Subject: Servo motor for our lifting axes

We supply ball-screw lifting axes to a large car maker, who reopens the price every year. The servo motor is the dearest thing we buy for them. We want our own AC servo motor with a holding brake and an absolute encoder: 6,000 a year, at no more than €330 each with tooling spread over three years.

It must give 2 kW at 3000 r/min (6.37 N m, continuously), 19.1 N m in bursts, and 6000 r/min at most. Our 200 V amplifier supplies 136 V and 10.6 A at rated load and 32 A at peak. The brake has its own 24 V line; without power it must hold at least 6.6 N m. Our fitters must be able to change its wearing parts without taking the rotor out. The encoder must resolve 18 bits a turn over RS-485 and keep count of turns through a power cut; the cabinet has 5 V and a 3.6 V battery for it.

The motor bolts to existing plates, bored through: 90 mm square flange, 80 h7 pilot, four M6 on a 100 mm circle. The shaft is plain, 16 h6, 30 mm usable, and ends 40 mm from the mounting face. It must take 323 N across its tip and 284 N pushing inwards, and the bearings should last 20,000 hours at rated speed. Our cables need a MIL-DTL-5015 18-10 socket for power and CM10 sockets for brake and encoder.

There is room for 310 mm behind the mounting face, 105 mm above the shaft's axis with the power plug on, and 70 mm to either side of the axis before plugs. Our limit for one-person fitting is 10 kg. Coolant splashes everywhere, so we need IP67 except where the shaft passes. The air reaches 40 °C, the plates are aluminium about 400 mm square, and there is no blown air.

**Design reasoning**

## What the brief loads

The shaft's tip is 47 mm ahead of the front bearing's middle, and the bearings stand 186.5 mm apart. The 323 N therefore puts 323 × (1 + 47/186.5) = 404 N on the front bearing and 81 N on the rear one. The 284 N goes to the front bearing alone. Every joint from winding to flange sees 19.1 N m.

## Fitting 2 kW behind a 90 mm flange

| Choice | Taken | Alternative | Why it loses |
|---|---|---|---|
| Torque | Direct drive, 147 mm stack | 74 mm stack and a 2:1 reducer | 6000 r/min at the output needs 12,000 at the rotor |
| Stator | One-piece rings, needle wound | Separate teeth, joined after winding | Easier to wind, but twelve joints a stator to make and align; the price aim decides |
| Housing | Sawn extrusion | Die casting | Over 169.5 mm, 0.5° of draft shifts the bore's radius by 1.5 mm, all to be turned out |
| Brake | Behind the rear bearing | Between front bearing and rotor | Linings could be reached only by pulling the rotor |
| Power socket | Level, turned 35° to the rear | Square to the side | From the same box corner it reaches 74 mm; 70 is allowed |

An upright power socket also loses. Above the phase plug it would end at least 80 mm over the axis, which leaves under 25 mm for the cable's plug.

The length adds up to 9.5 (front bracket) + 169.5 (housing) + 65 (rear bracket) + 6 (brake cover) + 38 (encoder cover) = 288 mm.

## Torque from winding to flange

The rotor is 46.6 mm over its band and 147 mm long. Rated torque asks for a shear of 2 × 6.37/(π × 0.0466² × 0.147) = 13 kPa in the gap, and peak for 38 kPa. Neodymium magnets, 3.5 mm thick at the crown, work over a 0.5 mm running gap.

Twelve teeth carry 54 turns each, with four coils in parallel per phase. At 10.6 A each 0.67 mm wire carries 2.65 A, or 7.5 A/mm². Eight poles and twelve teeth cog every 15°, so the four rotor rows are each turned 3.75° against the last.

At 6000 r/min a 12 g magnet pulls outwards with about 100 N. That puts roughly 12 MPa in the 0.3 mm glass band.

The stator is shrunk into the housing, at least 0.089 mm tight. At 110 °C the aluminium outgrows the steel by 82 × 11.4e-6 × 90 = 0.084 mm. The last 0.005 mm still presses a 2.5 mm wall on with 2 × 2.5 × 70,000 × 0.005/82² = 0.26 MPa, which would carry over 50 N m at a friction of 0.15, but the surfaces' roughness can use it up. The film of retaining compound then holds, sheared by only 19,100/(π × 82 × 147 × 41) = 0.012 MPa at peak, so the two pins only clock the stator. The four front screws, at 2 kN each, grip with 4 × 2000 × 0.15 × 0.0475 = 57 N m.

The shaft is C45. Where its 16 mm end meets the seal seat it sees 24 MPa in bending and 24 MPa in torsion. Tripled for the sharp corner, they make 3 × √(24² + 3 × 24²) = 144 MPa, under the 250 or so that C45 endures.

## Bearings that let the shaft grow

A 6204 in front fixes the shaft. Its outer ring is clamped between a shimmed shoulder and the cover, its inner ring held between a collar and a circlip. A 6202 behind floats in a steel sleeve under a wave washer. With 404 N radial and 284 N axial the front bearing's equivalent load is about 0.56 × 404 + 1.8 × 284 = 740 N. At a rating of 12.7 kN that gives 28,000 h at 3000 r/min.

## A brake that opens from the rear

Six springs, each compressed 3.95 mm at 18.8 N/mm, give 445 N. Two lining faces at 27 mm mean radius and a lowest friction of 0.35 hold 2 × 0.35 × 445 × 0.027 = 8.4 N m. The magnet pulls the armature back 0.15 mm. Three spacers, ground to each armature and lined disc, set that gap and take the armature's torque.

The lined disc slides on a splined hub. Disc, armature and magnet come out to the rear with both bearings in place, the last two once the hub is drawn off. The spline's play of 0.08 mm at 12 mm radius lets a held shaft turn 0.4°; the armature's 0.2 mm round its spacers can add 0.3°.

## An encoder that comes off in one

The encoder sits last, behind its own dust seal. A lamp shines through a glass disc of 512 lines, each divided by 512, which gives 262,144 counts a turn. A shim sets the disc 0.5 mm from the reticle. A magnet on the disc lets the board count turns on the battery. The base's screws lie outside the disc and are reached through holes in the board. Lamp and receiver are of the 125 °C grade, since the encoder may reach 95 to 100 °C. The board's plug and socket stand only 105 °C, so the heat there must be measured before release.

## Making 6,000 a year

| Pieces | Material | Process | What it asks of the shape |
|---|---|---|---|
| Housing | 6063-T6 | Extruded, sawn, bored | One section from end to end |
| Front bracket, covers, connector box | A380 | Die cast, machined | Draft, cored pockets, even walls |
| Rear bracket | A356 | Gravity die cast, machined | Suits its heavy corners |
| Laminations, 420 | M270-35A | Stamped, bonded, rim ground | One outline, no joints |
| Armature, brake plate | S235 | Stamped, plated, ground | Flat, with open notches |
| Rotor cores, brake hub | Sintered steel | Pressed, machined | Straight sides along the axis |
| Shaft, bearing sleeve | C45 | Turned, ground | Seats in steps |
| Balance rings | Brass | Turned | Spare metal to drill |
| Brake body | S235 | Turned, milled | Pockets open to one face |
| Friction disc | Bakelite | Hot pressed, faced | Spline pressed in |
| Insulators, bus carrier, encoder base | PPS-GF40 | Injection moulded | Draft, thin walls |
| Slot liners, wedges | PPSU | Extruded, cut | Constant section |
| Bus rings | Copper | Cut flat, then rolled | Tabs in the strip |
| Disc hub | 6061-T6 | Turned, milled | Seat cut true to the bore |
| Brake spacers | 11SMnPb30 | Turned, ground | Plain ends |
| Brake springs | Spring steel | Coiled | Closed ends |
| Box gasket, nameplate, warning labels | FKM, PET | Die cut | Flat |
| Encoder board | FR4 | Etched, soldered | Holes for the screwdriver |

Bearings, seals, magnets, linings, sockets, code disc, lamp, receiver and screws are bought. Standard sizes can be quoted against each other at every price round.

## Leads and sealing

Power leads run from the socket to a keyed plug, which goes down through a grommet into a header on the bus carrier. No lead ties the stator to the rear bracket until that plug goes in, so the joint behind the housing closes blind. One earth terminal sits on bare metal in the rear bracket and another in the box. Brake and encoder leads have slack and keyed plugs, so their sockets can be held aside. O-rings close the round joints and flat gaskets the box and sockets. The shaft runs in a 19 × 35 × 6 lip seal.

## Order of assembly and service

1. Bond and wind the stator, fit the bus rings, and slide it into the hot housing along the two pins.
2. Build the rotor with the front bracket, bearings and cover on it, and guide it in from the front.
3. Screw on the rear bracket, then add magnet, springs, spacers, armature, hub, lined disc and plate.
4. Close the brake, fit the encoder and set its zero, then plug in the leads and fit the box.

For new linings the fitter takes off the encoder, the brake cover and the plate. The lined disc then slides off its hub. The new one needs spacers ground to it and to the armature that stays, whose thickness is therefore printed on the nameplate. With the plate off nothing holds a lifting axis, so its carriage must first be locked by a pin that bears the whole load.

## Check against the brief

| Target | Verdict |
|---|---|
| 6.37 N m at 3000 r/min | Not shown until tested, as the estimate is only 5% over: a 140 mm stack would give 6.6 in the gap with hot magnets, less 0.24 lost, which leaves 6.36 and just misses. The 147 mm stack gives 6.6 × 1.05 − 0.25 = 6.7 |
| 19.1 N m peak | Not shown until tested at 32 A, with 4% in hand: 19.2 × 1.05 − 0.25 = 19.9 hot, and about 21.8 cold. A 140 mm stack would just miss when hot, with 19.2 − 0.24 = 19.0 |
| 6000 r/min | To be tested: at 0.65 N m/A in the gap the winding generates about 236 V, and about a tenth more while the magnets are cold, so the amplifier must weaken the field, which the buyer has yet to confirm |
| Brake, 6.6 N m | Met: 8.4 new, 8.0 with the gap worn to 0.33 mm |
| Release on 24 V | To be tested: about 840 N estimated, hot and at 21.6 V, against 445 |
| Linings changed with rotor in place | Met, with newly ground spacers |
| 18 bits, turns kept | Met in resolution; accuracy, RS-485 and the count of turns to be tested, since the board's other chips are not drawn |
| Flange, pilot, shaft, sockets | Met: 90 mm square, 80 h7, four 6.6 mm holes on 100; 16 h6 over 30 mm, ending at 40; 18-10 and CM10 |
| 323 N and 284 N, 20,000 h | Fatigue life met, 28,000 h; the bearings must have a high-temperature grease, its life in the heat to be worked out and tested |
| 310 mm behind the face | Met, 288 |
| 105 mm above the axis | Met, 93 at the box's roof; the plug's axis is at 75, so its 34 mm nut reaches 92. The upright brake socket leaves 45 for its plug, whose length must be checked; a longer one must be angled |
| 70 mm to the side | Met, 59 with the dust cap on |
| 10 kg | Met, about 8.4 |
| IP67 | To be tested |
| 40 °C air | To be tested: housing estimated at 105 to 110 °C, which burns a hand, so each side carries a hot-surface warning. Protection from touch is missed: where people can reach the motor in use, the axis needs a guard that leaves the motor's air free. Its openings, its distance from the housing and its fixing to the axis must be worked out, and the heat tested with it on |
| €330 | Not costed: parts, work and tooling over 18,000 motors must be summed from quotes; one-piece laminations, the extruded housing and standard bought parts serve it |

Weak spots that stay open:
- The enamelled wire fills 71% of the coil's space, which asks for tidy winding and a trial of it.
- An inward push moves the shaft 0.14 to 0.19 mm through the front bearing's play, by estimate, and the encoder's gap must absorb it; its signal must be tested down to 0.31 mm.
- The stator's fit has little left above 110 °C, so the compound's hold must be tested hot.
- Both shaft seals run on unhardened tracks, the front one at up to 6 m/s; the shaft must be induction hardened there, to about 55 HRC.

Before release the voltage at rated load must be checked against 136 V, since the winding alone generates 118 V at 3000 r/min and about 130 V while the magnets are cold, and the motor's heat must be tested. The model below doesn't have the axis's guard.

design.py (build123d, millimetres) builds the pieces and their assembly, and ends with product, the parts list, where each made piece names the folder of its shop programs. Its other words: bodies: what moves as one, the first standing still; joins: how the copies of a body hold; joints: a tree, each at 0 in the pose drawn; after: joints that move first; stops: copies that meet at the end of a range; springs: their two ends; cables: drawn only; order: each copy with the way it comes from, and how far; show: about six seconds of the product at work; yearly: how many are made in a year; spec: the ratings, loads, sizes and flows of such a product; drives: what moves each axis; tools: tool points with their payload; tolerances: datums, sizes and fits that matter, by piece. Part 1 of 3:

FILE: design.py
"""AC servo motor, 2 kW at 3000 r/min, with holding brake and absolute encoder."""

import functools
import math

from build123d import *


# Round pieces have the motor's axis as their Z, which runs to the rear; Y is up.
# A size that ends in _AT is a distance behind the mounting face.

# ---- Frame
FRAME = 90
AXIS_HEIGHT = FRAME / 2
LAND = 27.5  # half the width of a flat side
RELIEF_R = 11  # corner relief that lets the mounting screws pass
EDGE_R = 1.5
STOCK = 0.5  # left on castings where they are machined
LEAD_IN = 0.5
PLAY = 0.04  # off the diameter of a spigot
HOUSING_AT, BRACKET_AT, ENCODER_AT = 9.5, 179, 250
BRAKE_COVER_AT, END_AT = 244, 288
TIE_R, FRONT_TIE_ANGLE = 47.5, 60  # M4 screws that tie the brackets to the housing
REAR_TIE_ANGLE = 30
TIE_NOTCH = 9.6
TIE_CLEAR, TIE_THREAD = 4.5, 12
SPIGOT_L = 4.5
CORD, CORD_GROOVE_W, CORD_GROOVE_DEPTH = 1.5, 2, 1.2  # O-rings, squeezed 20%
GASKET_T, GASKET_FITTED = 1, 0.8
DOWEL_D, DOWEL_L, DOWEL_SEAT, DOWEL_SLIP, DOWEL_DEPTH = 3, 8, 2.98, 3.1, 5  # one clocks each joint from the stator to the encoder
DOWEL_PLACES = [(TIE_R, 60), (44.5, 68), (25, 180)]  # radius and angle, in housing, rear bracket and brake cover

# ---- Front bracket: 90 mm servo flange, pilot 80 h7, four M6 on PCD 100
FLANGE_T, FLANGE_CORNER_D = 7.5, 118
MOUNT_PCD, MOUNT_D = 100, 6.6
PILOT_D, PILOT_H = 79.98, 5
PILOT_RELIEF_W, PILOT_RELIEF_DEPTH = 1.2, 0.2  # undercut at the pilot's root
FRONT_NOTCH_DEPTH = 5.5
FRONT_BEARING = (20, 47, 14)  # 6204
SHIM = (37, 46.9, 0.2)  # DIN 988, chosen from 0.1 to 0.4 so that the cover clamps the outer ring
FRONT_SEAT_END = FRONT_BEARING[2] + SHIM[2]
FRONT_SHOULDER_D, FRONT_HUB_END = 40, 16
FRONT_POCKET = (27.5, 38, 3.5)  # inner and outer radius, floor
FRONT_RIB, FRONT_SCREW_RIB, FRONT_RIBS_END = 2.5, 6.5, 12
FRONT_CORES = [[(43.8, 16, 2.8), (46, 29.5, 5.4)], [(44.2, 71, 3), (43.8, 74, 2.8)]]  # radius, angle, diameter at their ends
FRONT_CORE_DEPTH = 4.5

# ---- Bearing cover
COVER_D, COVER_T = 65, 4.5
COVER_BOSS_D, COVER_BOSS_H = 40, 9
COVER_SCREW_R, COVER_NOTCH, COVER_SEAT_T = 29.25, 7.5, 1.5
COVER_THREAD = 7.4
COVER_POCKET = (21.5, 30, 2.5)  # inner and outer radius, depth
COVER_POCKET_ANGLE, COVER_RIB = 31, 4
OIL_SEAL = (19, 35, 6)
OIL_SEAL_AT = -8.5
COVER_LIP_D, COVER_RELIEF_D = 31, 39

# ---- Housing
HOUSING_L = BRACKET_AT - HOUSING_AT
GROOVE_W, GROOVE_PITCH, GROOVE_FIRST, GROOVE_FLOOR_R = 3.5, 5.5, 6.25, 43.5
STATOR_D, FRONT_BORE_D = 82, 81  # the step between them stops the stator
PIN_D, PIN_L, PIN_HOLE, PINS_AT = 4, 6, 3.98, (110, 158)  # under the nameplate; the stator's notch runs on them as it goes in, and so is clocked

# ---- Stator: 12 teeth, 54 turns of 0.67 mm wire on each, which fill 71% of a coil
STACK_AT, SHEET_T, SHEETS = 25, 0.35, 420
STACK_L = round(SHEET_T * SHEETS)
STACK_END = STACK_AT + STACK_L
STATOR_SHRINK, STATOR_BORE_D = 0.1, 47.6
NOTCH_W, NOTCH_FLOOR = PIN_D + 0.1, FRAME / 2 - PIN_L - 0.1  # along the stack, for the pins
TEETH, TOOTH_W = 12, 7
TOOTH_PITCH = 360 / TEETH
SLOT_MOUTH, SLOT_LIP = 2.2, 24.7  # a lane as wide as the mouth stays free between the coils, for the winding needle
TOOTH_TIP, TOOTH_ROOT, SLOT_R = 25.4, 36, 0.5  # along the tooth
PEG_AT, PEG, PEG_HOLE, PEG_L = 36.1, (1.3, 0.8), (1.4, 0.9), 1.5  # flat pegs, edge on to the tooth's flux; they also clock the insulators
LINER_T, LINER_CUFF = 0.35, 2.5  # the cuffs stand out of the stack, for 2.8 of creepage from wire to iron
LINER_L = STACK_L + 2 * LINER_CUFF
WEDGE_T, WEDGE_ARM = 0.5, 1.9
COIL_IN, COIL_OUT, COIL_CORNER = 26.2, 35.6, 0.8  # along the tooth; radius that the first turns bend round
INSULATOR_WALL, INSULATOR_WIDTHS, INSULATOR_HOLLOW_L = 1.2, (7.8, 16), 7.7
INSULATOR_FOOT, INSULATOR_CROWN, INSULATOR_H = 2.8, 3.7, 8.5  # heights over the stack
COIL_WIRE, LEAD_HOLE = 0.72, 1.2  # over its enamel
BUS_T, BUS_H, BUS_R = 0.5, 2.8, {"N": 25.6, "U": 28.7, "V": 31.8, "W": 34.9}  # strip on edge, 2.6 from ring to ring
TAB_W, TAB_H, FEED_H = 2.8, 5.8, 10.6
TAB_TURN, FEED_ANGLES = {"N": -10, "U": 5, "V": 5, "W": 5}, {"U": 72, "V": 137, "W": 78}  # from the middle of a tooth; from +X
CARRIER_AT = STACK_END + INSULATOR_H
CARRIER_R, CARRIER_H, CARRIER_FLOOR, CARRIER_GROOVE_W = (24, 37.2), 3.8, 0.9, 0.9
CARRIER_LUG = (1.2, 2.8, 1.5)  # between the insulators' outer walls
PEDESTAL, PEDESTAL_Y, PEDESTAL_ANGLE, TONGUE = (4, 6.4, 3.2), 29.7, 105, (1.6, 4, 3)  # for the phase header
PHASE_HEADER, PHASE_HEADER_Y = (14, 10, 8), 25
PHASE_NOSE_D, PHASE_NOSE_L, PHASE_PLUG_D, PHASE_PLUG_L = 8, 6, 11.3, 17

# ---- Rotor: 8 poles in four rows, each row turned against the last
POLES, ROWS, SKEW = 8, 4, 3.75
ROW_L = STACK_L / ROWS
ROTOR_D, CORE_D, CORE_BORE, CORE_FLAT, CORE_RIB_R = 46, 43.2, 24, 19.5, 0.3
MAGNET_W, MAGNET_L, BAND_T = 14.2, 36.5, 0.3
BALANCE_D, BALANCE_T, BALANCE_BORE = 44.5, 4, 23.98  # tighter than the cores, since brass grows more than the shaft

# ---- Rear bracket; its z counts from the joint with the housing
BRACKET_L = BRAKE_COVER_AT - BRACKET_AT
COLLAR_L = 9.5
BRACKET_PARTING, SHELL_DRAFT, REAR_STOCK = 23, 1, 1
WALL_Z = (21, 25)  # carries the rear bearing and the brake
WINDING_ROOM_R, BRAKE_ROOM_R = 38.3, 40
REAR_BEARING, REAR_BEARING_Z = (15, 35, 11), 9  # 6202
WAVE_WASHER = (28.5, 34.5, 0.4, 1.5)  # bore, outside, strip, fitted height
REAR_HUB_R, REAR_HUB_Z, REAR_SHOULDER_D = 22.7, 8, 26
SLEEVE_SEAT_D, SLEEVE_SHRINK, SLEEVE_BORE = 39, 0.07, 35.03  # steel, for the floating ring; shrunk in, its bore closes to a sliding fit on 35
SLEEVE_TAPER = 4.5  # a long lead-in, which keeps the bracket's stiff wall from pinching the bore
REAR_NOTCH_Z = 43
PAD_X, PAD_Y, PAD_L = 13, 45.4, 43  # seat of the connector box
PAD_POCKET = (-35.5, 21.5, 11, 24, 12)  # x, z, width, length, depth
LEAD_WAY, LEAD_WAY_D, LEAD_WAY_L = (-7.5, 13.5), 14, 11.5  # x, z
GROMMET = (11, LEAD_WAY_D + 0.2, 8.5)  # bore, outside, length
BOX_SCREWS = [(9, 3.6), (-41.5, 3.6), (-41.5, 39.5), (-13.5, 39.5)]  # x, z
BOX_THREAD = 5.6
BRAKE_PAD_X, BRAKE_PAD_Y, BRAKE_PAD_W = 15.3, 50.5, 22
BRAKE_PAD_Z = BRACKET_PARTING + BRAKE_PAD_W / 2
BRAKE_WAY_D, BRAKE_WAY_L = 15, 19  # lets a finger reach the brake's plug
EARTH_SPOT, EARTH_THREAD = (-17, 23.5), 7.2  # x, z on the milled pad, which is left bare there
BRAKE_BOSS_Z, BRAKE_BOSS_W = 16, 8.5  # tapped through for the brake
CORNER_SCREW_R, CORNER_THREAD = 46, 8.9  # M4 screws of the brake cover

# ---- Brake: spring applied, 24 V 11.7 W, 6.6 N m at least
BRAKE_AT = BRACKET_AT + WALL_Z[1]
BRAKE_D, BRAKE_BORE, BRAKE_L = 75, 17, 26
BRAKE_RECESS_D, BRAKE_RECESS_L = 21, 4.5  # for the hub's neck, with room for heat and the shaft's end play
BRAKE_GROOVE = (19, 29, 20.5)  # inner and outer radius, depth
BRAKE_LEAD_Z, BRAKE_LEAD_D, BRAKE_LEAD_L = BRAKE_PAD_Z - WALL_Z[1], 4, 5  # under the socket
BRAKE_FLAT_X, BRAKE_FLAT_Y, BRAKE_FLAT_L, BRAKE_FLAT_R = 10.5, 28, 13, 3  # seat of the header
SPRING_R, SPRING_ANGLES, SPRING_POCKET_D, SPRING_POCKET_L = 33.3, (0, 90), 6.8, 16  # three pairs
SPRING_D, SPRING_WIRE, SPRING_COILS, SPRING_FREE = 6.4, 1.2, 8, 20.1
BRAKE_GAP, ARMATURE_T, DISC_T, PLATE_T = 0.15, 4.8, 4, 2.8
SPRING_FITTED = SPRING_POCKET_L + BRAKE_GAP
ARMATURE_D, ARMATURE_BORE, PLATE_BORE = 74, BRAKE_RECESS_D, 28
DISC_D, DISC_WEB_T, LINING_BORE, LINING_T = 59, 3.4, 49, 1  # the disc's thickness is over its linings
SPACER_R, SPACER_ANGLE, SPACER_D, SPACER_BORE = 33.5, 60, 7, 4.2
SPACER_L = BRAKE_GAP + ARMATURE_T + DISC_T  # a set is ground to its own armature and lined disc, for the gap within 0.02
SPACER_THREAD = 9.2
BRAKE_SCREW_ANGLE, BRAKE_SCREW_NOTCH = 30, 8  # the body's own screws, which are reached through plate and armature
ARMATURE_AT = BRAKE_AT + BRAKE_L + BRAKE_GAP
DISC_AT = ARMATURE_AT + ARMATURE_T
PLATE_AT = DISC_AT + DISC_T
SPLINE_MODULE, SPLINE_TEETH, SPLINE_ANGLE, SPLINE_PLAY = 1.5, 16, 30, 0.08
HUB_AT, HUB_L, HUB_BORE = 227, 14, 12
HUB_NECK_D, HUB_NECK_L = 19.5, 8.7  # passes through the armature, with room for wear and heat
HUB_LEAD_IN = [(10, HUB_L), (13, HUB_L - 1.8)]  # starts inside the disc's teeth, and so centres the disc
KEY, KEY_SEAT_DEPTH, KEYWAY_TOP = (4, 4, 12), 2.5, 7.8  # DIN 6885 A, in P9 keyways
KEY_CHAMFER, KEYWAY_R = 0.2, 0.5  # the sintered hub's keyway is rounded above the key's flanks

# ---- Shaft: plain end 16 h6 x 30
SHAFT_TIP, SHAFT_END = -40, 261
CLIP_20, CLIP_12 = (19, 1.2, 1.3, 2.6), (11.5, 1, 1.1, 1.7)  # DIN 471: groove, thickness, groove width, ring width
SHAFT_STEPS = [  # diameter, and where it ends
    (15.995, -10),  # coupling
    (OIL_SEAL[0], -3.1),
    (20.006, FRONT_BEARING[2]),  # k5
    (27, STACK_AT - BALANCE_T),  # collar
    (24.04, STACK_END + BALANCE_T),  # rotor cores and balance rings, bored H7 and shrunk on
    (20, BRACKET_AT + REAR_BEARING_Z),
    (15.005, BRACKET_AT + WALL_Z[0]),  # k5
    (14.8, HUB_AT),
    (12.011, 243.3),  # m5: brake hub, keyed and put on warm
    (10, 253.5),  # dust seal
    (7.99, SHAFT_END),  # disc hub
]
SEAL_LEAD_IN = 0.8  # lets the seals' lips on unharmed
SHAFT_THREAD = 7.4  # M3 in the rear end
CENTRE_D = 4  # centre holes in both ends

# ---- Brake cover and encoder
BRAKE_COVER_T, BRAKE_COVER_WEB = ENCODER_AT - BRAKE_COVER_AT, 3.5
CORNER_SEAT_Z, CORNER_NOTCH = 3, 8.4
DUST_SEAL, DUST_LIP_D = (10, 19, 5), 14
ENCODER_SPIGOT_D, ENCODER_PILOT_D = 70, 23
BASE_D, BASE_T, BASE_RIM_H = 62, 2, 13
BASE_SCREW_R, BASE_SCREW_ANGLE, BASE_THREAD = 25, 90, 4.9  # clear of the disc, so that the encoder comes off in one
BASE_PLAY, BASE_SEAT_D = 0.08, 63
POST_R, POST_ANGLE, POST_D, POST_H, POST_HOLE = 26.5, 30, 5.2, 16.2, 1.75
TRACK_R, LAMP_Z = 17.5, 5.5  # 512 lines, 0.21 apart, each divided by 512
LAMP_D, LAMP_H, LAMP_FLANGE_D, LAMP_FLANGE_T = 4.7, 5.8, 5.4, 0.4  # TO-46
CODE_DISC, CODE_DISC_AT = (12, 42, 1), 262.5
TURN_MAGNET = (12, 18, 1.5)
RECEIVER, RETICLE = (4, 4, 1.7), (4, 4, 0.5)
DISC_SHIM = (3, 6, 0.5)  # DIN 988, chosen from 0.1 to 1 so that the disc runs 0.5 from the reticle, with room for the shaft's end play
DISC_HUB_AT, DISC_HUB_END, DISC_HUB_D, DISC_HUB_FLANGE_D, DISC_HUB_BORE = 254.5, 265, 14, 20, 8
DISC_KEY, DISC_KEY_AT, DISC_KEY_SEAT_DEPTH, DISC_KEYWAY_L = (2, 2, 6), 257.3, 1.2, 6.3  # DIN 6885 A; it keeps the disc's zero on the poles
DISC_NECK_D = 11.7  # leaves room to centre the disc by its tracks before the glue sets
BOARD_D, BOARD_BORE, BOARD_T, BOARD_HOLE = 61, 10, 1.6, 2.7  # the holes leave room to set the receiver over the tracks
BOARD_AT, DRIVER_HOLE = ENCODER_AT + POST_H, 5
HEADER_Y, HEADER_WAYS, HEADER_PITCH = -22, 6, 1.25
LAMP_PADS_X, LAMP_PADS_PITCH = 25.5, 2.54
CUP_D, CUP_L, CUP_END_T, CUP_DRAFT = 76, END_AT - ENCODER_AT, 2.5, 1.5
EAR_R, EAR_ANGLE, EAR_D, EAR_T = 43.5, 60, 8, 4.5
CUP_PAD_Y, CUP_PAD_Z = 41, 24.5

# ---- Connector box; its X is the axis of the power socket, its Z is up
BOX_ANGLE = 35
BOX_CORNER = (9.5, 164.5)  # x, y of the corner that overhangs the housing
BOX_L, BOX_W, BOX_H = 43, 37.5, 47
BOX_KNEE, BOX_SLOPE_RUN, BOX_ROOF_R, BOX_EDGE_R = 23, 9, 7, 3
BOX_WALL, BOX_SOCKET_WALL = 2.5, 7.5
BOX_BASE_T, BOX_FOOT_T, BOX_FOOT_W = 6.8, 5.2, 8.6
BOX_SOCKET_Z, BOX_SOCKET_BORE = 29, 27
BOX_FLOOR = AXIS_HEIGHT + PAD_Y + GASKET_FITTED
BOX_EARTH, BOX_EARTH_BOSS_R, BOX_EARTH_FACE_D = (8.2, 10.5, 22), 4.5, 9  # spot-faced and left bare, for the box's own earth terminal
LUG_D, LUG_T, LUG_L, LUG_BARREL_D = 8, 0.8, 12, 4.6

# ---- Sockets
POWER_FLANGE, POWER_FLANGE_T, POWER_HOLES = 35, 3, 27  # MIL-DTL-5015, shell 18-10
POWER_SHELL_D, POWER_SHELL_L, POWER_PINS, POWER_TAIL, POWER_THREAD = 28.6, 16.5, 8, 11, 5.1
CAP_WALL, CAP_L, CAP_GRIP = 0.6, 11, 0.12
SMALL_FLANGE, SMALL_FLANGE_T, SMALL_HOLES = 21, 2, 15.5  # CM10 type
SMALL_SHELL_D, SMALL_SHELL_L, SMALL_BORE, SMALL_TAIL, SMALL_THREAD = 14, 6, 12, 7, 4
BRAKE_PINS = [(-2, 0), (2, 0)]
ENCODER_PINS = [(x, y) for y, row in ((2.4, (-2.3, 0, 2.3)), (0, (-3.45, -1.15, 1.15, 3.45)), (-2.4, (-2.3, 0, 2.3))) for x in row]
NAMEPLATE, NAMEPLATE_AT = (60, 28, 0.2), sum(PINS_AT) / 2
WARNING, WARNING_AT = (28, 28, 0.2), 80  # hot-surface sign, one on each side

UP = (Align.CENTER, Align.CENTER, Align.MIN)
DOWN = (Align.CENTER, Align.CENTER, Align.MAX)


# ------------------------------------------------------------------ sketches and helpers
def tan(degrees):
    return math.tan(math.radians(degrees))


def polar(r, degrees):
    return r * math.cos(math.radians(degrees)), r * math.sin(math.radians(degrees))


def bolt_circle(r, count, first):
    return [polar(r, first + k * 360 / count) for k in range(count)]


def square_of(pitch):
    return [(i * pitch / 2, j * pitch / 2) for i, j in ((1, 1), (-1, 1), (-1, -1), (1, -1))]


def half_section(*points):
    """An outline of (radius, z) or (radius, z, corner radius) points, to revolve about Z."""
    with BuildSketch(Plane.XZ) as section:
        Polygon(*[p[:2] for p in points], align=None)
        for p in points:
            if len(p) > 2:
                fillet(section.vertices().sort_by_distance((p[0], p[1], 0))[0], p[2])
    return section.sketch


def drafted(sketch, z0, z1, angle):
    """The sketch, at z0, drawn out to z1 and narrowing on its way."""
    solids = []
    for face in sketch.faces():
        face = face if face.normal_at().Z * (z1 - z0) > 0 else -face
        solids.append(Solid.extrude_taper(face.moved(Pos(0, 0, z0)), (0, 0, z1 - z0), angle))
    return solids


def cored(r, mouth, floor, corner=None):
    """The wall of a cast bore from its mouth, where its radius is r, to its floor, with the draft that a core needs."""
    return [(r, mouth), (r - round(math.sqrt(abs(floor - mouth)) / 6, 2), floor, *filter(None, [corner]))]


def proud(r, tip, root, corner=None):
    """The outside of a cast spigot from its tip, where its radius is r, to its root, with its draft."""
    return [(r, tip), (r + round(math.sqrt(abs(root - tip)) / 12, 2), root, *filter(None, [corner]))]


def notches(r, count, first, width):
    """Round-ended slots that open outward from a bolt circle."""
    with BuildSketch() as sketch:
        with PolarLocations(r + 10, count, first):
            SlotCenterToCenter(20, width)
    return sketch.sketch


def tie_notches(first, width):
    """Round-ended slots from the four tie screws to the nearest flat side."""
    with BuildSketch() as sketch:
        for x, y in bolt_circle(TIE_R, 4, first):
            way = Vector(math.copysign(1, x), 0) if abs(x) > abs(y) else Vector(0, math.copysign(1, y))
            SlotCenterPoint(Vector(x, y) + way * 4, (x, y), width)
    return sketch.sketch


def corner_reliefs(angles):
    with BuildSketch() as sketch:
        for angle in angles:
            with Locations(polar((LAND + 20) * math.sqrt(2), angle)):
                RectangleRounded(40, 40, RELIEF_R)
    return sketch.sketch


def frame_outline():
    with BuildSketch() as sketch:
        Rectangle(FRAME, FRAME)
        add(corner_reliefs((45, 135, 225, 315)), mode=Mode.SUBTRACT)
        fillet([v for v in sketch.vertices() if max(abs(v.X), abs(v.Y)) > FRAME / 2 - 0.01], EDGE_R)
    return sketch.sketch


def octagon(inset=0):
    with BuildSketch() as sketch:
        Rectangle(FRAME, FRAME)
        chamfer(sketch.vertices(), FRAME / 2 - LAND)
        fillet(sketch.vertices(), 4)
        if inset:
            offset(amount=-inset)
    return sketch.sketch


def spigot_outline(d, root, way):
    """(radius, z) from the tip of a spigot to its root, for a bore of d; way is +1 if it points to the rear."""
    r, tip = (d - PLAY) / 2, root + way * SPIGOT_L
    return [(r - LEAD_IN, tip), (r, tip - way * LEAD_IN), (r, root)]


def cord_groove(d, root, way):
    """Radius, and z from and to, of the O-ring groove in such a spigot."""
    middle = root + way * 2
    return d / 2 - CORD_GROOVE_DEPTH, middle - CORD_GROOVE_W / 2, middle + CORD_GROOVE_W / 2


def groove_section(r, z0, z1):
    return half_section((r, z0), (r + 3, z0), (r + 3, z1), (r, z1))


def tapped(d, depth):
    """A blind tapped hole down from z = 0, with the tap drill's run-on and point."""
    pitch, drill = TAPS[d]
    floor = drill_depth(d, depth)
    with BuildPart() as hole:
        revolve(half_section((0, 0), (d / 2, 0), (d / 2, -depth), (drill / 2, -depth), (drill / 2, -floor), (0, -floor - drill / 2 * tan(20))), Axis.Z)
    return hole.part


def drill_depth(d, depth):
    return round(depth + 1.6 * TAPS[d][0], 1)


TAPS = {2.5: (0.45, 2.05), 3: (0.5, 2.5), 4: (0.7, 3.3)}  # pitch, tap drill


HOUSING_DOWEL, BRACKET_DOWEL, BASE_DOWEL = (polar(*place) for place in DOWEL_PLACES)


def spots(points, z, way):
    """Places at (x, y) on a face at z that looks along way."""
    return [Location(Plane((x, y, z), (1, 0, 0), (0, 0, way))) for x, y in points]


def top_spots(points, y):
    """Places at (x, z) on a face at y that looks up."""
    return [Location(Plane((x, y, z), (1, 0, 0), (0, 1, 0))) for x, z in points]


def ring(bore, outside, length):
    with BuildPart() as part:
        Cylinder(outside / 2, length, align=UP)
        Cylinder(bore / 2, length, align=UP, mode=Mode.SUBTRACT)
    return part.part


# ------------------------------------------------------------------ front end
FRONT_SEAT_R = FRONT_BEARING[1] / 2
FRONT_FACE_CUT = [
    (PILOT_D / 2 - 0.3, -PILOT_H), (PILOT_D / 2, 0.3 - PILOT_H), (PILOT_D / 2, -PILOT_RELIEF_W),
    (PILOT_D / 2 - PILOT_RELIEF_DEPTH, -PILOT_RELIEF_W / 2), (PILOT_D / 2 - PILOT_RELIEF_DEPTH, 0), (FLANGE_CORNER_D / 2 + 1, 0),
]
FRONT_BORE_CUT = [
    (COVER_D / 2 + 0.3, -PILOT_H), (COVER_D / 2, 0.3 - PILOT_H), (COVER_D / 2, 0),  # recess for the cover
    (FRONT_SEAT_R + CORD_GROOVE_W, 0), (FRONT_SEAT_R + CORD_GROOVE_W, CORD_GROOVE_DEPTH),  # O-ring round the bearing
    (FRONT_SEAT_R + 0.3, CORD_GROOVE_DEPTH), (FRONT_SEAT_R, CORD_GROOVE_DEPTH + 0.3), (FRONT_SEAT_R, FRONT_SEAT_END),  # seat, H7
    (FRONT_SHOULDER_D / 2, FRONT_SEAT_END), (FRONT_SHOULDER_D / 2, FRONT_HUB_END + 0.5),
]
FRONT_JOINT_CUT = [*spigot_outline(FRONT_BORE_D, HOUSING_AT, 1), (54, HOUSING_AT)]
FRONT_GROOVE = cord_groove(FRONT_BORE_D, HOUSING_AT, 1)


def front_cores():
    """Drop-shaped pockets that thin the flange where the housing's lands bear on it."""
    with BuildPart() as cores:
        for (r0, a0, d0), (r1, a1, d1) in FRONT_CORES:
            p, q = Vector(polar(r0, a0)), Vector(polar(r1, a1))
            slope = math.degrees(math.acos((d0 - d1) / 2 / (q - p).length))
            rim = lambda centre, d, turn: centre + (q - p).normalized().rotate(Axis.Z, turn) * d / 2
            with BuildSketch(mode=Mode.PRIVATE) as drop:
                with BuildLine():
                    ThreePointArc(rim(p, d0, slope), rim(p, d0, 180), rim(p, d0, -slope))
                    Line(rim(p, d0, -slope), rim(q, d1, -slope))
                    ThreePointArc(rim(q, d1, -slope), rim(q, d1, 0), rim(q, d1, slope))
                    Line(rim(q, d1, slope), rim(p, d0, slope))
                make_face()
            with PolarLocations(0, 4):
                add(drafted(drop.sketch, HOUSING_AT + STOCK, HOUSING_AT + STOCK - FRONT_CORE_DEPTH, 5))
    return cores.part


@functools.cache
def front_bracket_casting():
    inner, outer, floor = FRONT_POCKET
    with BuildSketch() as flange:
        Rectangle(FRAME, FRAME)
        Circle(FLANGE_CORNER_D / 2, mode=Mode.INTERSECT)
        fillet(flange.vertices(), 2)
    with BuildSketch() as pockets:
        Circle(outer)
        Circle(inner, mode=Mode.SUBTRACT)
        for angle, width in ((0, FRONT_RIB), (90, FRONT_RIB), (45, FRONT_SCREW_RIB), (135, FRONT_SCREW_RIB)):
            Rectangle(FRAME, width, rotation=angle, mode=Mode.SUBTRACT)
        fillet(pockets.vertices(), 2)
    with BuildPart() as part:
        add(drafted(flange.sketch, FLANGE_T, -STOCK, 1.5))
        extrude(Plane.XY.offset(FLANGE_T) * frame_outline(), HOUSING_AT + STOCK - FLANGE_T)
        tip = HOUSING_AT + SPIGOT_L
        revolve(half_section(  # pilot, spigot and bearing hub
            (0, -PILOT_H), *proud(PILOT_D / 2 + STOCK, -PILOT_H, 0), *proud(FRONT_BORE_D / 2 + STOCK, tip, HOUSING_AT)[::-1],
            *cored(outer + 0.4, tip, FRONT_RIBS_END), (inner - 0.3, FRONT_RIBS_END), (FRONT_SEAT_R + FRONT_RIB, FRONT_HUB_END), (0, FRONT_HUB_END)), Axis.Z)
        revolve(half_section(  # recess for the cover, bearing seat and shoulder
            (0, -PILOT_H), *cored(COVER_D / 2 - STOCK / 2, -PILOT_H, -STOCK, 0.5), *cored(FRONT_SEAT_R - STOCK / 2, -STOCK, FRONT_SEAT_END - STOCK, 0.5),
            *cored(FRONT_SHOULDER_D / 2 - STOCK, FRONT_SEAT_END - STOCK, FRONT_HUB_END), (0, FRONT_HUB_END)), Axis.Z, mode=Mode.SUBTRACT)
        add(drafted(pockets.sketch, FRONT_RIBS_END, floor, 3.3), mode=Mode.SUBTRACT)
        fillet([e for e in part.edges() if abs(e.bounding_box().min.Z - floor) < 0.01 and e.bounding_box().size.Z < 0.01], 1)
        add(drafted(tie_notches(FRONT_TIE_ANGLE, TIE_NOTCH), -STOCK, FRONT_NOTCH_DEPTH, 3), mode=Mode.SUBTRACT)
        add(front_cores(), mode=Mode.SUBTRACT)
    return part.part


def make_front_bracket():
    with BuildPart() as part:
        add(front_bracket_casting())
        revolve(half_section(*FRONT_FACE_CUT, (FRONT_FACE_CUT[-1][0], -PILOT_H)), Axis.Z, mode=Mode.SUBTRACT)
        revolve(half_section(*FRONT_BORE_CUT, (0, FRONT_BORE_CUT[-1][1]), (0, -PILOT_H)), Axis.Z, mode=Mode.SUBTRACT)
        revolve(half_section(*FRONT_JOINT_CUT, (FRONT_JOINT_CUT[-1][0], FRONT_JOINT_CUT[0][1])), Axis.Z, mode=Mode.SUBTRACT)
        revolve(groove_section(*FRONT_GROOVE), Axis.Z, mode=Mode.SUBTRACT)
        with PolarLocations(MOUNT_PCD / 2, 4, 45):
            Hole(MOUNT_D / 2)
        with Locations(spots(bolt_circle(MOUNT_PCD / 2, 4, 45), 0, -1)):
            Cone(MOUNT_D / 2, MOUNT_D / 2 + 0.3, 0.3, align=DOWN, mode=Mode.SUBTRACT)
        with PolarLocations(TIE_R, 4, FRONT_TIE_ANGLE):
            Hole(TIE_CLEAR / 2)
        with Locations(spots(bolt_circle(COVER_SCREW_R, 4, 45), 0, -1)):
            add(tapped(3, COVER_THREAD), mode=Mode.SUBTRACT)
    return part.part


SEAL_SEAT_END = OIL_SEAL_AT + OIL_SEAL[2]
COVER_BORE_CUT = [(OIL_SEAL[1] / 2 + 0.4, -COVER_BOSS_H), (OIL_SEAL[1] / 2, 0.4 - COVER_BOSS_H), (OIL_SEAL[1] / 2, SEAL_SEAT_END), (COVER_LIP_D / 2, SEAL_SEAT_END), (COVER_LIP_D / 2, 0)]
COVER_RIM_R = (COVER_D - 2 * PLAY) / 2
COVER_RIM_CUT = [(COVER_RIM_R - 0.3, 0), (COVER_RIM_R, -0.3), (COVER_RIM_R, -COVER_T - 0.5)]
COVER_RELIEF = 0.6  # keeps the cover off the bearing's shield and inner ring


@functools.cache
def bearing_cover_casting():
    inner, outer, depth = COVER_POCKET
    rim, boss, seat = COVER_D / 2 + STOCK, COVER_BOSS_D / 2, OIL_SEAL[1] / 2
    with BuildSketch() as pockets:
        for angle in range(0, 360, 90):
            Polygon((0, 0), polar(45, angle - COVER_POCKET_ANGLE), polar(45, angle + COVER_POCKET_ANGLE), align=None)
        Circle(outer, mode=Mode.INTERSECT)
        Circle(inner, mode=Mode.SUBTRACT)
        for angle in (0, 90):
            Rectangle(COVER_D, COVER_RIB, rotation=angle, mode=Mode.SUBTRACT)
        fillet(pockets.vertices(), 1.6)
    with BuildPart() as part:
        revolve(half_section(
            *cored(COVER_RELIEF_D / 2, STOCK, -COVER_RELIEF)[::-1], *proud(rim, -COVER_T, STOCK)[::-1], *proud(boss, -COVER_BOSS_H - STOCK, -COVER_T, 1)[::-1],
            *cored(seat - STOCK / 2, -COVER_BOSS_H - STOCK, SEAL_SEAT_END - STOCK, 0.5), *cored(COVER_LIP_D / 2 - STOCK, SEAL_SEAT_END - STOCK, -COVER_RELIEF)), Axis.Z)
        add(drafted(pockets.sketch, -COVER_T, depth - COVER_T, 10), mode=Mode.SUBTRACT)
        fillet([e for e in part.edges() if abs(e.bounding_box().min.Z - depth + COVER_T) < 0.01 and e.bounding_box().size.Z < 0.01], 0.8)
        add(drafted(notches(COVER_SCREW_R, 4, 45, COVER_NOTCH), -COVER_T, -COVER_SEAT_T, 5), mode=Mode.SUBTRACT)
    return part.part


def make_bearing_cover():
    with BuildPart() as part:
        add(bearing_cover_casting())
        for z, side in ((0, UP), (-COVER_BOSS_H, DOWN)):
            with Locations((0, 0, z)):
                Cylinder(COVER_D, 2, align=side, mode=Mode.SUBTRACT)
        revolve(half_section(*COVER_RIM_CUT, (COVER_D, COVER_RIM_CUT[-1][1]), (COVER_D, 0)), Axis.Z, mode=Mode.SUBTRACT)
        revolve(half_section(*COVER_BORE_CUT, (0, 0), (0, -COVER_BOSS_H)), Axis.Z, mode=Mode.SUBTRACT)
        with PolarLocations(COVER_SCREW_R, 4, 45):
            Hole(3.4 / 2)
    return part.part


# ------------------------------------------------------------------ housing
EXTRUDED_BORE_D = FRONT_BORE_D - 0.8
STATOR_STOP = STACK_AT - HOUSING_AT
PIN_SPOTS = [(-FRAME / 2, 0, z - HOUSING_AT) for z in PINS_AT]


@functools.cache
def housing_profile():
    middles = [GROOVE_FIRST + k * GROOVE_PITCH for k in range(3)]
    with BuildSketch() as grooves:
        with Locations([(side * x, 0) for x in middles for side in (1, -1)]):
            Rectangle(GROOVE_W, FRAME + 2)
        with Locations([(0, side * middles[-1]) for side in (1, -1)]):  # the sides keep a flat for the nameplate
            Rectangle(FRAME + 2, GROOVE_W)
        Circle(GROOVE_FLOOR_R, mode=Mode.SUBTRACT)
    with BuildSketch() as profile:
        add(frame_outline())
        smooth = profile.vertices()
        add(grooves.sketch, mode=Mode.SUBTRACT)
        fillet([v for v in profile.vertices() if min(v.distance_to(s) for s in smooth) > 0.01], 0.6)
        Circle(EXTRUDED_BORE_D / 2, mode=Mode.SUBTRACT)
    return profile.sketch


def make_housing():
    front, rear = FRONT_BORE_D / 2, STATOR_D / 2
    with BuildPart() as part:
        extrude(housing_profile(), HOUSING_L, dir=(0, 0, 1))
        revolve(half_section(
            (0, 0), (front + LEAD_IN, 0), (front, LEAD_IN), (front, STATOR_STOP), (rear, STATOR_STOP),
            (rear, HOUSING_L - LEAD_IN), (rear + LEAD_IN, HOUSING_L), (0, HOUSING_L)), Axis.Z, mode=Mode.SUBTRACT)
        with Locations(spots(bolt_circle(TIE_R, 4, FRONT_TIE_ANGLE), 0, -1) + spots(bolt_circle(TIE_R, 4, REAR_TIE_ANGLE), HOUSING_L, 1)):
            add(tapped(4, TIE_THREAD), mode=Mode.SUBTRACT)
        with Locations([Plane(spot, z_dir=(-1, 0, 0)) for spot in PIN_SPOTS]):
            Cylinder(PIN_HOLE / 2, PIN_L, align=DOWN, mode=Mode.SUBTRACT)
            Cone(PIN_HOLE / 2, PIN_HOLE / 2 + 0.3, 0.3, align=DOWN, mode=Mode.SUBTRACT)
        with Locations(spots([HOUSING_DOWEL], HOUSING_L, 1)):
            Cylinder(DOWEL_SEAT / 2, DOWEL_DEPTH, align=DOWN, mode=Mode.SUBTRACT)
    return part.part


def make_nameplate():
    with BuildPart() as part:
        with BuildSketch():
            RectangleRounded(*NAMEPLATE[:2], 2)
        extrude(amount=NAMEPLATE[2])
    return part.part


def make_warning_label():
    with BuildPart() as part:
        with BuildSketch():
            RectangleRounded(*WARNING[:2], 2)
        extrude(amount=WARNING[2])
    return part.part


# ------------------------------------------------------------------ stator
def lane_edge(along):
    """How far from the middle of a tooth the needle's lane begins, at that distance along the tooth."""
    return along * tan(TOOTH_PITCH / 2) - SLOT_MOUTH / 2 / math.cos(math.radians(TOOTH_PITCH / 2))


def mirrored(side):
    """The corners of an outline that is even about X, from those of one side."""
    return [(p.X, p.Y) for p in side] + [(p.X, -p.Y) for p in side[::-1]]


SLOT_SIDE = [  # of a slot that lies along +X: lip, both ends of the tooth's flank, and bottom
    Vector(SLOT_LIP, -SLOT_MOUTH / 2),
    *[Vector(p).rotate(Axis.Z, -TOOTH_PITCH / 2) for p in ((TOOTH_TIP, TOOTH_W / 2), (TOOTH_ROOT, TOOTH_W / 2), (TOOTH_ROOT, lane_edge(TOOTH_ROOT)))]]


def slot_room():
    with BuildSketch() as room:
        Polygon(*mirrored(SLOT_SIDE), align=None)
        fillet([v for v in room.vertices() if abs(v.Y) > SLOT_MOUTH], SLOT_R)
    return room.sketch


def slot_mouth():
    with BuildSketch() as mouth:
        with Locations((SLOT_LIP, 0)):
            Rectangle(4, SLOT_MOUTH)
    return mouth.sketch


def slot_outline():
    return slot_room() + slot_mouth()


def notch_outline():
    with BuildSketch() as notch:
        with Locations((-NOTCH_FLOOR, 0)):
            Rectangle(STATOR_D / 2 + 0.3 - NOTCH_FLOOR, NOTCH_W, align=(Align.MAX, Align.CENTER))
    return notch.sketch


def make_lamination():
    slot, notch = slot_outline(), notch_outline()
    with BuildPart() as part:
        with BuildSketch():
            Circle((STATOR_D + STATOR_SHRINK) / 2)
            Circle(STATOR_BORE_D / 2, mode=Mode.SUBTRACT)
            with PolarLocations(0, TEETH, TOOTH_PITCH / 2):
                add(slot, mode=Mode.SUBTRACT)
            with PolarLocations(PEG_AT, TEETH):
                Rectangle(*PEG_HOLE, mode=Mode.SUBTRACT)
            add(notch, mode=Mode.SUBTRACT)
        extrude(amount=SHEET_T)
    return part.part


def make_slot_liner():
    """Lines a slot that lies along +X, round from lip to lip."""
    room, mouth = slot_room(), slot_mouth()
    with BuildPart() as part:
        with BuildSketch():
            add(room)
            offset(room, -LINER_T, mode=Mode.SUBTRACT)
            add(mouth, mode=Mode.SUBTRACT)
        extrude(amount=LINER_L, dir=(0, 0, 1))
    return part.part


def make_slot_wedge():
    """A T with its arms bent a little towards the stem: they lap the liner's lips and shut the mouth, and the stem parts the two phases in the slot."""
    lip, tip, _, bottom = SLOT_SIDE
    arm = (tip - lip).normalized()
    inward = arm.rotate(Axis.Z, 90)
    heel, crotch = lip + inward * LINER_T, lip + inward * (LINER_T + WEDGE_T)
    stem = [Vector(x, -WEDGE_T / 2) for x in (crotch.X, bottom.X - LINER_T - 0.05)]
    with BuildPart() as part:
        with BuildSketch():
            Polygon(*mirrored([heel, heel + arm * WEDGE_ARM, crotch + arm * WEDGE_ARM, crotch, *stem]), align=None)
        extrude(amount=LINER_L, dir=(0, 0, 1))
    return part.part


COIL_CORE_W = TOOTH_W + 2 * LINER_T


def make_tooth_insulator():
    """Caps one end of a tooth that lies along +X: a hollow foot between the liners' cuffs, a crown that laps them, two walls that hold the coil, and a peg."""
    first, last = COIL_IN - INSULATOR_WALL, COIL_OUT + INSULATOR_WALL
    with BuildPart() as part:
        with Locations(((first + last) / 2, 0, INSULATOR_FOOT)):
            Box(last - first - INSULATOR_WALL, COIL_CORE_W, INSULATOR_CROWN - INSULATOR_FOOT, align=UP)
            fillet(part.edges().filter_by(Axis.X).group_by(Axis.Z)[-1], COIL_CORNER)
            Box(last - first, TOOTH_W, INSULATOR_FOOT, align=DOWN)
        for x, width in zip((first + INSULATOR_WALL / 2, last - INSULATOR_WALL / 2), INSULATOR_WIDTHS):
            with BuildSketch(mode=Mode.PRIVATE) as wall:
                with Locations((x, 0)):
                    Rectangle(INSULATOR_WALL, width)
            add(drafted(wall.sketch, INSULATOR_FOOT, INSULATOR_H, 0.6))
        with BuildSketch(mode=Mode.PRIVATE) as hollow:
            with Locations((COIL_IN, 0)):
                RectangleRounded(INSULATOR_HOLLOW_L, TOOTH_W - 2 * INSULATOR_WALL, 0.6, align=(Align.MIN, Align.CENTER))
        add(drafted(hollow.sketch, 0, INSULATOR_CROWN - INSULATOR_WALL, 1), mode=Mode.SUBTRACT)
        with Locations((PEG_AT, 0)):
            Box(*PEG, PEG_L, align=DOWN)
    return part.part


def coil_build(along):
    """How thick the winding lies at that distance along the tooth."""
    return lane_edge(along) - COIL_CORE_W / 2


def make_coil():
    """The winding of a tooth that lies along +X, about the middle of the stack."""
    long = STACK_L + 2 * INSULATOR_CROWN
    with BuildPart() as part:
        for along in (COIL_IN, COIL_OUT):
            with BuildSketch(Plane.YZ.offset(along)):
                RectangleRounded(COIL_CORE_W + 2 * coil_build(along), long + 2 * coil_build(along), COIL_CORNER + coil_build(along))
        loft(ruled=True)
        with BuildSketch(Plane.YZ):
            RectangleRounded(COIL_CORE_W, long, COIL_CORNER)
        extrude(amount=STATOR_D / 2, mode=Mode.SUBTRACT)
    return part.part


def coil_teeth(name):
    """Angles of the teeth whose coils end on a ring: all on the star ring, every third on a phase ring."""
    return [k * TOOTH_PITCH for k in range(TEETH) if name in ("N", "UVW"[k % 3])]


def lead_r(name):
    """Where a coil's lead lies against its tab: outside it, but inside on the outermost ring."""
    return BUS_R[name] + (BUS_T + COIL_WIRE) / 2 * (-1 if name == "W" else 1)


def bus_tabs(name):
    """Angle and height of a ring's tabs, round from the pedestal: one for each coil, and a taller one for the feed."""
    tabs = [(angle + TAB_TURN[name], TAB_H) for angle in coil_teeth(name)] + [(angle, FEED_H) for phase, angle in FEED_ANGLES.items() if phase == name]
    return sorted(((angle - PEDESTAL_ANGLE) % 360 + PEDESTAL_ANGLE, high) for angle, high in tabs)


def bus_span(name, beyond=0):
    """Angles from and to: a ring runs from its first tab to its last."""
    tabs, margin = bus_tabs(name), math.degrees((TAB_W / 2 + beyond) / BUS_R[name])
    return tabs[0][0] - margin, tabs[-1][0] + margin


def arc_wall(r, thick, high, start, end):
    with BuildPart() as wall:
        with BuildSketch(Plane.XZ.rotated((0, 0, start))):
            with Locations((r, 0)):
                Rectangle(thick, high, align=(Align.CENTER, Align.MIN))
        revolve(axis=Axis.Z, revolution_arc=end - start)
    return wall.part


def make_bus_carrier():
    inner, outer = CARRIER_R
    top = CARRIER_H + PEDESTAL[2]
    with BuildSketch() as pedestal:
        with Locations((LEAD_WAY[0], PEDESTAL_Y)):
            RectangleRounded(*PEDESTAL[:2], 1)
    with BuildPart() as part:
        revolve(half_section((inner, 0), (outer, 0), (outer - 0.1, CARRIER_H), (inner + 0.1, CARRIER_H)), Axis.Z)
        with PolarLocations(outer - 0.1 - CARRIER_LUG[0] / 2, 3, TOOTH_PITCH / 2):
            Box(*CARRIER_LUG, align=DOWN)
        add(drafted(pedestal.sketch, CARRIER_H, top, 1))
        with Locations((LEAD_WAY[0], PEDESTAL_Y, top)):
            Box(TONGUE[0] + 0.1, TONGUE[1] + 0.1, TONGUE[2], align=DOWN, mode=Mode.SUBTRACT)
        for name, r in BUS_R.items():
            with Locations((0, 0, CARRIER_FLOOR)):
                add(arc_wall(r, CARRIER_GROOVE_W, CARRIER_H - CARRIER_FLOOR, *bus_span(name, 0.2)), mode=Mode.SUBTRACT)
            with Locations([polar(lead_r(name), angle + TAB_TURN[name]) for angle in coil_teeth(name)]):
                Cylinder(LEAD_HOLE / 2, CARRIER_H, align=UP, mode=Mode.SUBTRACT)
    return part.part


def bus_ring(name):
    """A strip on edge; each lead lies along a tab, clear above the carrier, where tongs fuse the two."""
    r, half = BUS_R[name], math.degrees(TAB_W / 2 / BUS_R[name])
    with BuildPart() as part:
        add(arc_wall(r, BUS_T, BUS_H, *bus_span(name)))
        for angle, high in bus_tabs(name):
            add(arc_wall(r, BUS_T, high, angle - half, angle + half))
    return part.part


def make_star_ring():
    return bus_ring("N")


def make_phase_ring_u():
    return bus_ring("U")


def make_phase_ring_v():
    return bus_ring("V")


def make_phase_ring_w():
    return bus_ring("W")


# ------------------------------------------------------------------ rotor
SHAFT_GROOVES = [(CLIP_20[0], -CLIP_20[2], 0), (CLIP_12[0], HUB_AT + HUB_L, HUB_AT + HUB_L + CLIP_12[2])]  # diameter, from, to
KEY_SEATS = [(KEY, HUB_BORE / 2 - KEY_SEAT_DEPTH, HUB_AT + HUB_L / 2), (DISC_KEY, DISC_HUB_BORE / 2 - DISC_KEY_SEAT_DEPTH, DISC_KEY_AT)]  # key, floor, middle


def shaft_outline(more=lambda d: 0):
    """(radius, z) from tip to end, with a lead-in on each step; more(d) is stock on the radius."""
    points, start = [], SHAFT_TIP
    for k, (d, end) in enumerate(SHAFT_STEPS):
        r, stock = d / 2, more(d)
        rises, falls = k == 0 or SHAFT_STEPS[k - 1][0] < d - 0.5, k == len(SHAFT_STEPS) - 1 or SHAFT_STEPS[k + 1][0] < d - 0.5
        edge = 1 if k == 0 else SEAL_LEAD_IN if d in (OIL_SEAL[0], DUST_SEAL[0]) else 0.3
        points += [(r - edge, start), (r + stock, start + edge + stock)] if rises else [(r + stock, start)]
        points += [(r + stock, end - edge - stock), (r - edge, end)] if falls else [(r + stock, end)]
        start = end
    return points


def make_shaft():
    with BuildPart() as part:
        centre = CENTRE_D / 2 / tan(30)
        revolve(half_section((0, SHAFT_TIP + centre), (CENTRE_D / 2, SHAFT_TIP), *shaft_outline(), (CENTRE_D / 2, SHAFT_END), (0, SHAFT_END - centre)), Axis.Z)
        for d, z0, z1 in SHAFT_GROOVES:
            revolve(groove_section(d / 2, z0, z1), Axis.Z, mode=Mode.SUBTRACT)
        for (wide, high, long), floor, middle in KEY_SEATS:
            with BuildSketch(Plane.YZ.offset(floor)):
                with Locations((0, middle)):
                    SlotOverall(long, wide, rotation=90)
            extrude(amount=high, mode=Mode.SUBTRACT)
        with Locations((0, 0, SHAFT_END)):
            add(tapped(3, SHAFT_THREAD), mode=Mode.SUBTRACT)
    return part.part


@functools.cache
def core_outline():
    with BuildSketch() as outline:
        Circle(CORE_D / 2)
        with PolarLocations(CORE_FLAT + 2, POLES):
            Rectangle(4, MAGNET_W + 0.1, mode=Mode.SUBTRACT)
        fillet([v for v in outline.vertices() if math.hypot(v.X, v.Y) > CORE_D / 2 - 0.01], CORE_RIB_R)
    return outline.sketch


def bore_outline(d, length, edge=LEAD_IN):
    return [(d / 2 + edge, 0), (d / 2, edge), (d / 2, length - edge), (d / 2 + edge, length)]


def make_rotor_core():
    with BuildPart() as part:
        extrude(core_outline(), ROW_L)
        revolve(half_section((0, 0), *bore_outline(CORE_BORE, ROW_L)[:2], (CORE_BORE / 2, ROW_L), (0, ROW_L)), Axis.Z, mode=Mode.SUBTRACT)
    return part.part


def make_magnet():
    with BuildPart() as part:
        with BuildSketch():
            Circle(ROTOR_D / 2)
            with Locations((CORE_FLAT + 5, 0)):
                Rectangle(10, MAGNET_W, mode=Mode.INTERSECT)
        extrude(amount=MAGNET_L)
    return part.part


def make_magnet_band():
    return ring(ROTOR_D, ROTOR_D + 2 * BAND_T, STACK_L)


def make_balance_ring():
    r = BALANCE_D / 2
    with BuildPart() as part:
        revolve(half_section(*bore_outline(BALANCE_BORE, BALANCE_T), (r - 0.3, BALANCE_T), (r, BALANCE_T - 0.3), (r, 0.3), (r - 0.3, 0)), Axis.Z)
    return part.part


# ------------------------------------------------------------------ rear bracket
REAR_SEAT_R, REAR_SEAT_END = SLEEVE_SEAT_D / 2, REAR_BEARING_Z + REAR_BEARING[2] + WAVE_WASHER[3]
BRAKE_SEAT_R, BRAKE_SEAT_Z = BRAKE_D / 2 + PLAY, WALL_Z[1] + 2.5
REAR_JOINT_CUT = [*spigot_outline(STATOR_D, 0, -1), (65, 0)]
REAR_GROOVE = cord_groove(STATOR_D, 0, -1)
REAR_SEAT_CUT = [(REAR_SEAT_R + LEAD_IN, REAR_HUB_Z), (REAR_SEAT_R, REAR_HUB_Z + LEAD_IN), (REAR_SEAT_R, REAR_SEAT_END), (REAR_SHOULDER_D / 2 - 1, REAR_SEAT_END)]

REAR_MOUTH_CUT = [(STATOR_D / 2 + LEAD_IN, BRACKET_L), (STATOR_D / 2, BRACKET_L - LEAD_IN), (STATOR_D / 2, BRACKET_L - SPIGOT_L - 0.5), (BRAKE_ROOM_R - 0.6, BRACKET_L - SPIGOT_L - 0.5)]
BRAKE_SEAT_CUT = [(BRAKE_SEAT_R + LEAD_IN, BRAKE_SEAT_Z), (BRAKE_SEAT_R, BRAKE_SEAT_Z - LEAD_IN), (BRAKE_SEAT_R, WALL_Z[1]), (REAR_SHOULDER_D / 2 - 1, WALL_Z[1])]
BRAKE_SCREWS = bolt_circle(SPACER_R, 3, BRAKE_SCREW_ANGLE)
BRAKE_SOCKET_SCREWS = [(BRAKE_PAD_X + x, BRAKE_PAD_Z + z) for x, z in square_of(SMALL_HOLES)]
PAD_MARGIN = 0.3  # the cutter keeps this far off the brake socket's pad


def pad_pocket():
    """Cores out the corner under the connector box, from above."""
    x, z, wide, long, deep = PAD_POCKET
    with BuildSketch() as mouth:
        RectangleRounded(wide, long, 3.5)
    with BuildPart() as pocket:
        with Locations(top_spots([(x, z)], PAD_Y + 2)):
            add(drafted(mouth.sketch, 0, -deep - 2, 3))
        fillet(pocket.edges().group_by(Axis.Y)[0], 1.5)
    return pocket.part


@functools.cache
def rear_bracket_casting():
    stock, seat, brake = REAR_STOCK, REAR_SEAT_R - REAR_STOCK, BRAKE_SEAT_R - REAR_STOCK
    front, rear, spigot = -stock, BRACKET_L + stock, STATOR_D / 2 + stock
    with BuildSketch() as pad:
        Polygon((-FRAME / 2, 20), (PAD_X, 20), (PAD_X, PAD_Y + stock + 0.4), (-FRAME / 2, PAD_Y + stock + 0.4), align=None)
    with BuildSketch() as brake_pad:
        with Locations((BRAKE_PAD_X, BRAKE_PAD_Y + stock + 0.4)):
            Rectangle(BRAKE_PAD_W + 0.4, 20, align=(Align.CENTER, Align.MAX))
    with BuildPart() as room:
        revolve(half_section(  # room for the leads, round the bearing's hub
            (0, -SPIGOT_L), *cored(WINDING_ROOM_R, -SPIGOT_L, WALL_Z[0], 1), *proud(REAR_HUB_R, REAR_HUB_Z, WALL_Z[0], 2)[::-1],
            *cored(seat, REAR_HUB_Z, REAR_SEAT_END - stock, 1.5), *cored(REAR_SHOULDER_D / 2, REAR_SEAT_END - stock, BRACKET_PARTING), (0, BRACKET_PARTING)), Axis.Z)
        with BuildSketch(mode=Mode.PRIVATE) as ribs:
            with PolarLocations(REAR_HUB_R + 5, 3, BRAKE_SCREW_ANGLE):
                Rectangle(12, 3)
        with BuildSketch(mode=Mode.PRIVATE) as brake_bosses:
            with PolarLocations(SPACER_R + 4, 3, BRAKE_SCREW_ANGLE):
                SlotCenterToCenter(8, BRAKE_BOSS_W)
        add(drafted(ribs.sketch, WALL_Z[0], BRAKE_BOSS_Z, 3) + drafted(brake_bosses.sketch, WALL_Z[0], BRAKE_BOSS_Z, 3), mode=Mode.SUBTRACT)
    with BuildPart() as part:
        add(drafted(octagon(), BRACKET_PARTING, front, SHELL_DRAFT) + drafted(octagon(), BRACKET_PARTING, rear, SHELL_DRAFT))
        add(drafted(corner_reliefs((45, 225, 315)), front, COLLAR_L, SHELL_DRAFT), mode=Mode.SUBTRACT)
        add(drafted(pad.sketch, BRACKET_PARTING, front, SHELL_DRAFT) + drafted(pad.sketch, BRACKET_PARTING, PAD_L, SHELL_DRAFT))
        add(drafted(brake_pad.sketch, BRACKET_PARTING, BRACKET_PARTING + BRAKE_PAD_W, SHELL_DRAFT))
        revolve(half_section((0, -SPIGOT_L), *proud(spigot, -SPIGOT_L, 0), (0, 0)), Axis.Z)
        add(room.part, mode=Mode.SUBTRACT)
        revolve(half_section(  # room for the brake, and its seat
            (0, rear), *cored(BRAKE_ROOM_R, rear, BRAKE_SEAT_Z, 0.8), *cored(brake, BRAKE_SEAT_Z, WALL_Z[1] + stock),
            *cored(REAR_SHOULDER_D / 2, WALL_Z[1] + stock, BRACKET_PARTING), (0, BRACKET_PARTING)), Axis.Z, mode=Mode.SUBTRACT)
        add(drafted(tie_notches(REAR_TIE_ANGLE, TIE_NOTCH - 0.6), rear, REAR_NOTCH_Z, 1.5), mode=Mode.SUBTRACT)
        add(pad_pocket(), mode=Mode.SUBTRACT)
    return part.part


def make_rear_bracket():
    with BuildPart() as part:
        add(rear_bracket_casting())
        revolve(half_section(*REAR_JOINT_CUT, (REAR_JOINT_CUT[-1][0], -SPIGOT_L)), Axis.Z, mode=Mode.SUBTRACT)
        revolve(groove_section(*REAR_GROOVE), Axis.Z, mode=Mode.SUBTRACT)
        for cut in (REAR_SEAT_CUT, REAR_MOUTH_CUT, BRAKE_SEAT_CUT):
            revolve(half_section(*cut, (0, cut[-1][1]), (0, cut[0][1])), Axis.Z, mode=Mode.SUBTRACT)
        with Locations((0, 0, BRACKET_L)):
            Cylinder(FRAME, 2, align=UP, mode=Mode.SUBTRACT)
        with PolarLocations(TIE_R, 4, REAR_TIE_ANGLE):
            Hole(TIE_CLEAR / 2)
        with Locations(BRAKE_SCREWS):
            Hole(4 / 2)
        with Locations(spots([HOUSING_DOWEL], 0, -1)):
            Cylinder(DOWEL_SLIP / 2, DOWEL_DEPTH, align=DOWN, mode=Mode.SUBTRACT)
        with Locations(spots([BRACKET_DOWEL], BRACKET_L, 1)):
            Cylinder(DOWEL_SEAT / 2, DOWEL_DEPTH, align=DOWN, mode=Mode.SUBTRACT)
        with Locations(spots(bolt_circle(CORNER_SCREW_R, 4, 45), BRACKET_L, 1)):
            add(tapped(4, CORNER_THREAD), mode=Mode.SUBTRACT)
        with BuildSketch(Plane.ZX.offset(PAD_Y)):  # seat of the box, milled round the brake socket's pad
            Rectangle(4 * FRAME, 2 * FRAME)
            with Locations((BRACKET_PARTING - PAD_MARGIN, BRAKE_PAD_X - BRAKE_PAD_W / 2 - PAD_MARGIN)):
                Rectangle(FRAME, FRAME, align=Align.MIN, mode=Mode.SUBTRACT)
        extrude(amount=10, mode=Mode.SUBTRACT)
        with Locations(top_spots([(0, 0)], BRAKE_PAD_Y)):
            Box(2 * FRAME, 2 * FRAME, 2, align=UP, mode=Mode.SUBTRACT)
        with Locations(top_spots([LEAD_WAY], PAD_Y)):
            Cylinder(LEAD_WAY_D / 2, LEAD_WAY_L, align=DOWN, mode=Mode.SUBTRACT)
        with Locations(top_spots([(BRAKE_PAD_X, BRAKE_PAD_Z)], BRAKE_PAD_Y)):
            Cylinder(BRAKE_WAY_D / 2, BRAKE_WAY_L, align=DOWN, mode=Mode.SUBTRACT)
        with Locations(top_spots([EARTH_SPOT], PAD_Y)):
            add(tapped(4, EARTH_THREAD), mode=Mode.SUBTRACT)
        with Locations(top_spots(BOX_SCREWS, PAD_Y)):
            add(tapped(3, BOX_THREAD), mode=Mode.SUBTRACT)
        with Locations(top_spots(BRAKE_SOCKET_SCREWS, BRAKE_PAD_Y)):
            add(tapped(2.5, SMALL_THREAD), mode=Mode.SUBTRACT)
    return part.part


SLEEVE_R, SLEEVE_L = (SLEEVE_SEAT_D + SLEEVE_SHRINK) / 2, REAR_SEAT_END - REAR_HUB_Z


def make_bearing_sleeve():
    bore = bore_outline(SLEEVE_BORE, SLEEVE_L)
    with BuildPart() as part:
        revolve(half_section(*bore[:2], (SLEEVE_BORE / 2, SLEEVE_L), (SLEEVE_R - LEAD_IN, SLEEVE_L), (SLEEVE_R, SLEEVE_L - SLEEVE_TAPER), (SLEEVE_R, 0)), Axis.Z)
    return part.part


# ------------------------------------------------------------------ brake
SPACERS = bolt_circle(SPACER_R, 3, SPACER_ANGLE)
SPRINGS = [spot for first in SPRING_ANGLES for spot in bolt_circle(SPRING_R, 3, first)]
BRAKE_RECESS_CUT = [(BRAKE_RECESS_D / 2 + LEAD_IN, BRAKE_L), (BRAKE_RECESS_D / 2, BRAKE_L - LEAD_IN), (BRAKE_RECESS_D / 2, BRAKE_L - BRAKE_RECESS_L), (BRAKE_BORE / 2, BRAKE_L - BRAKE_RECESS_L)]
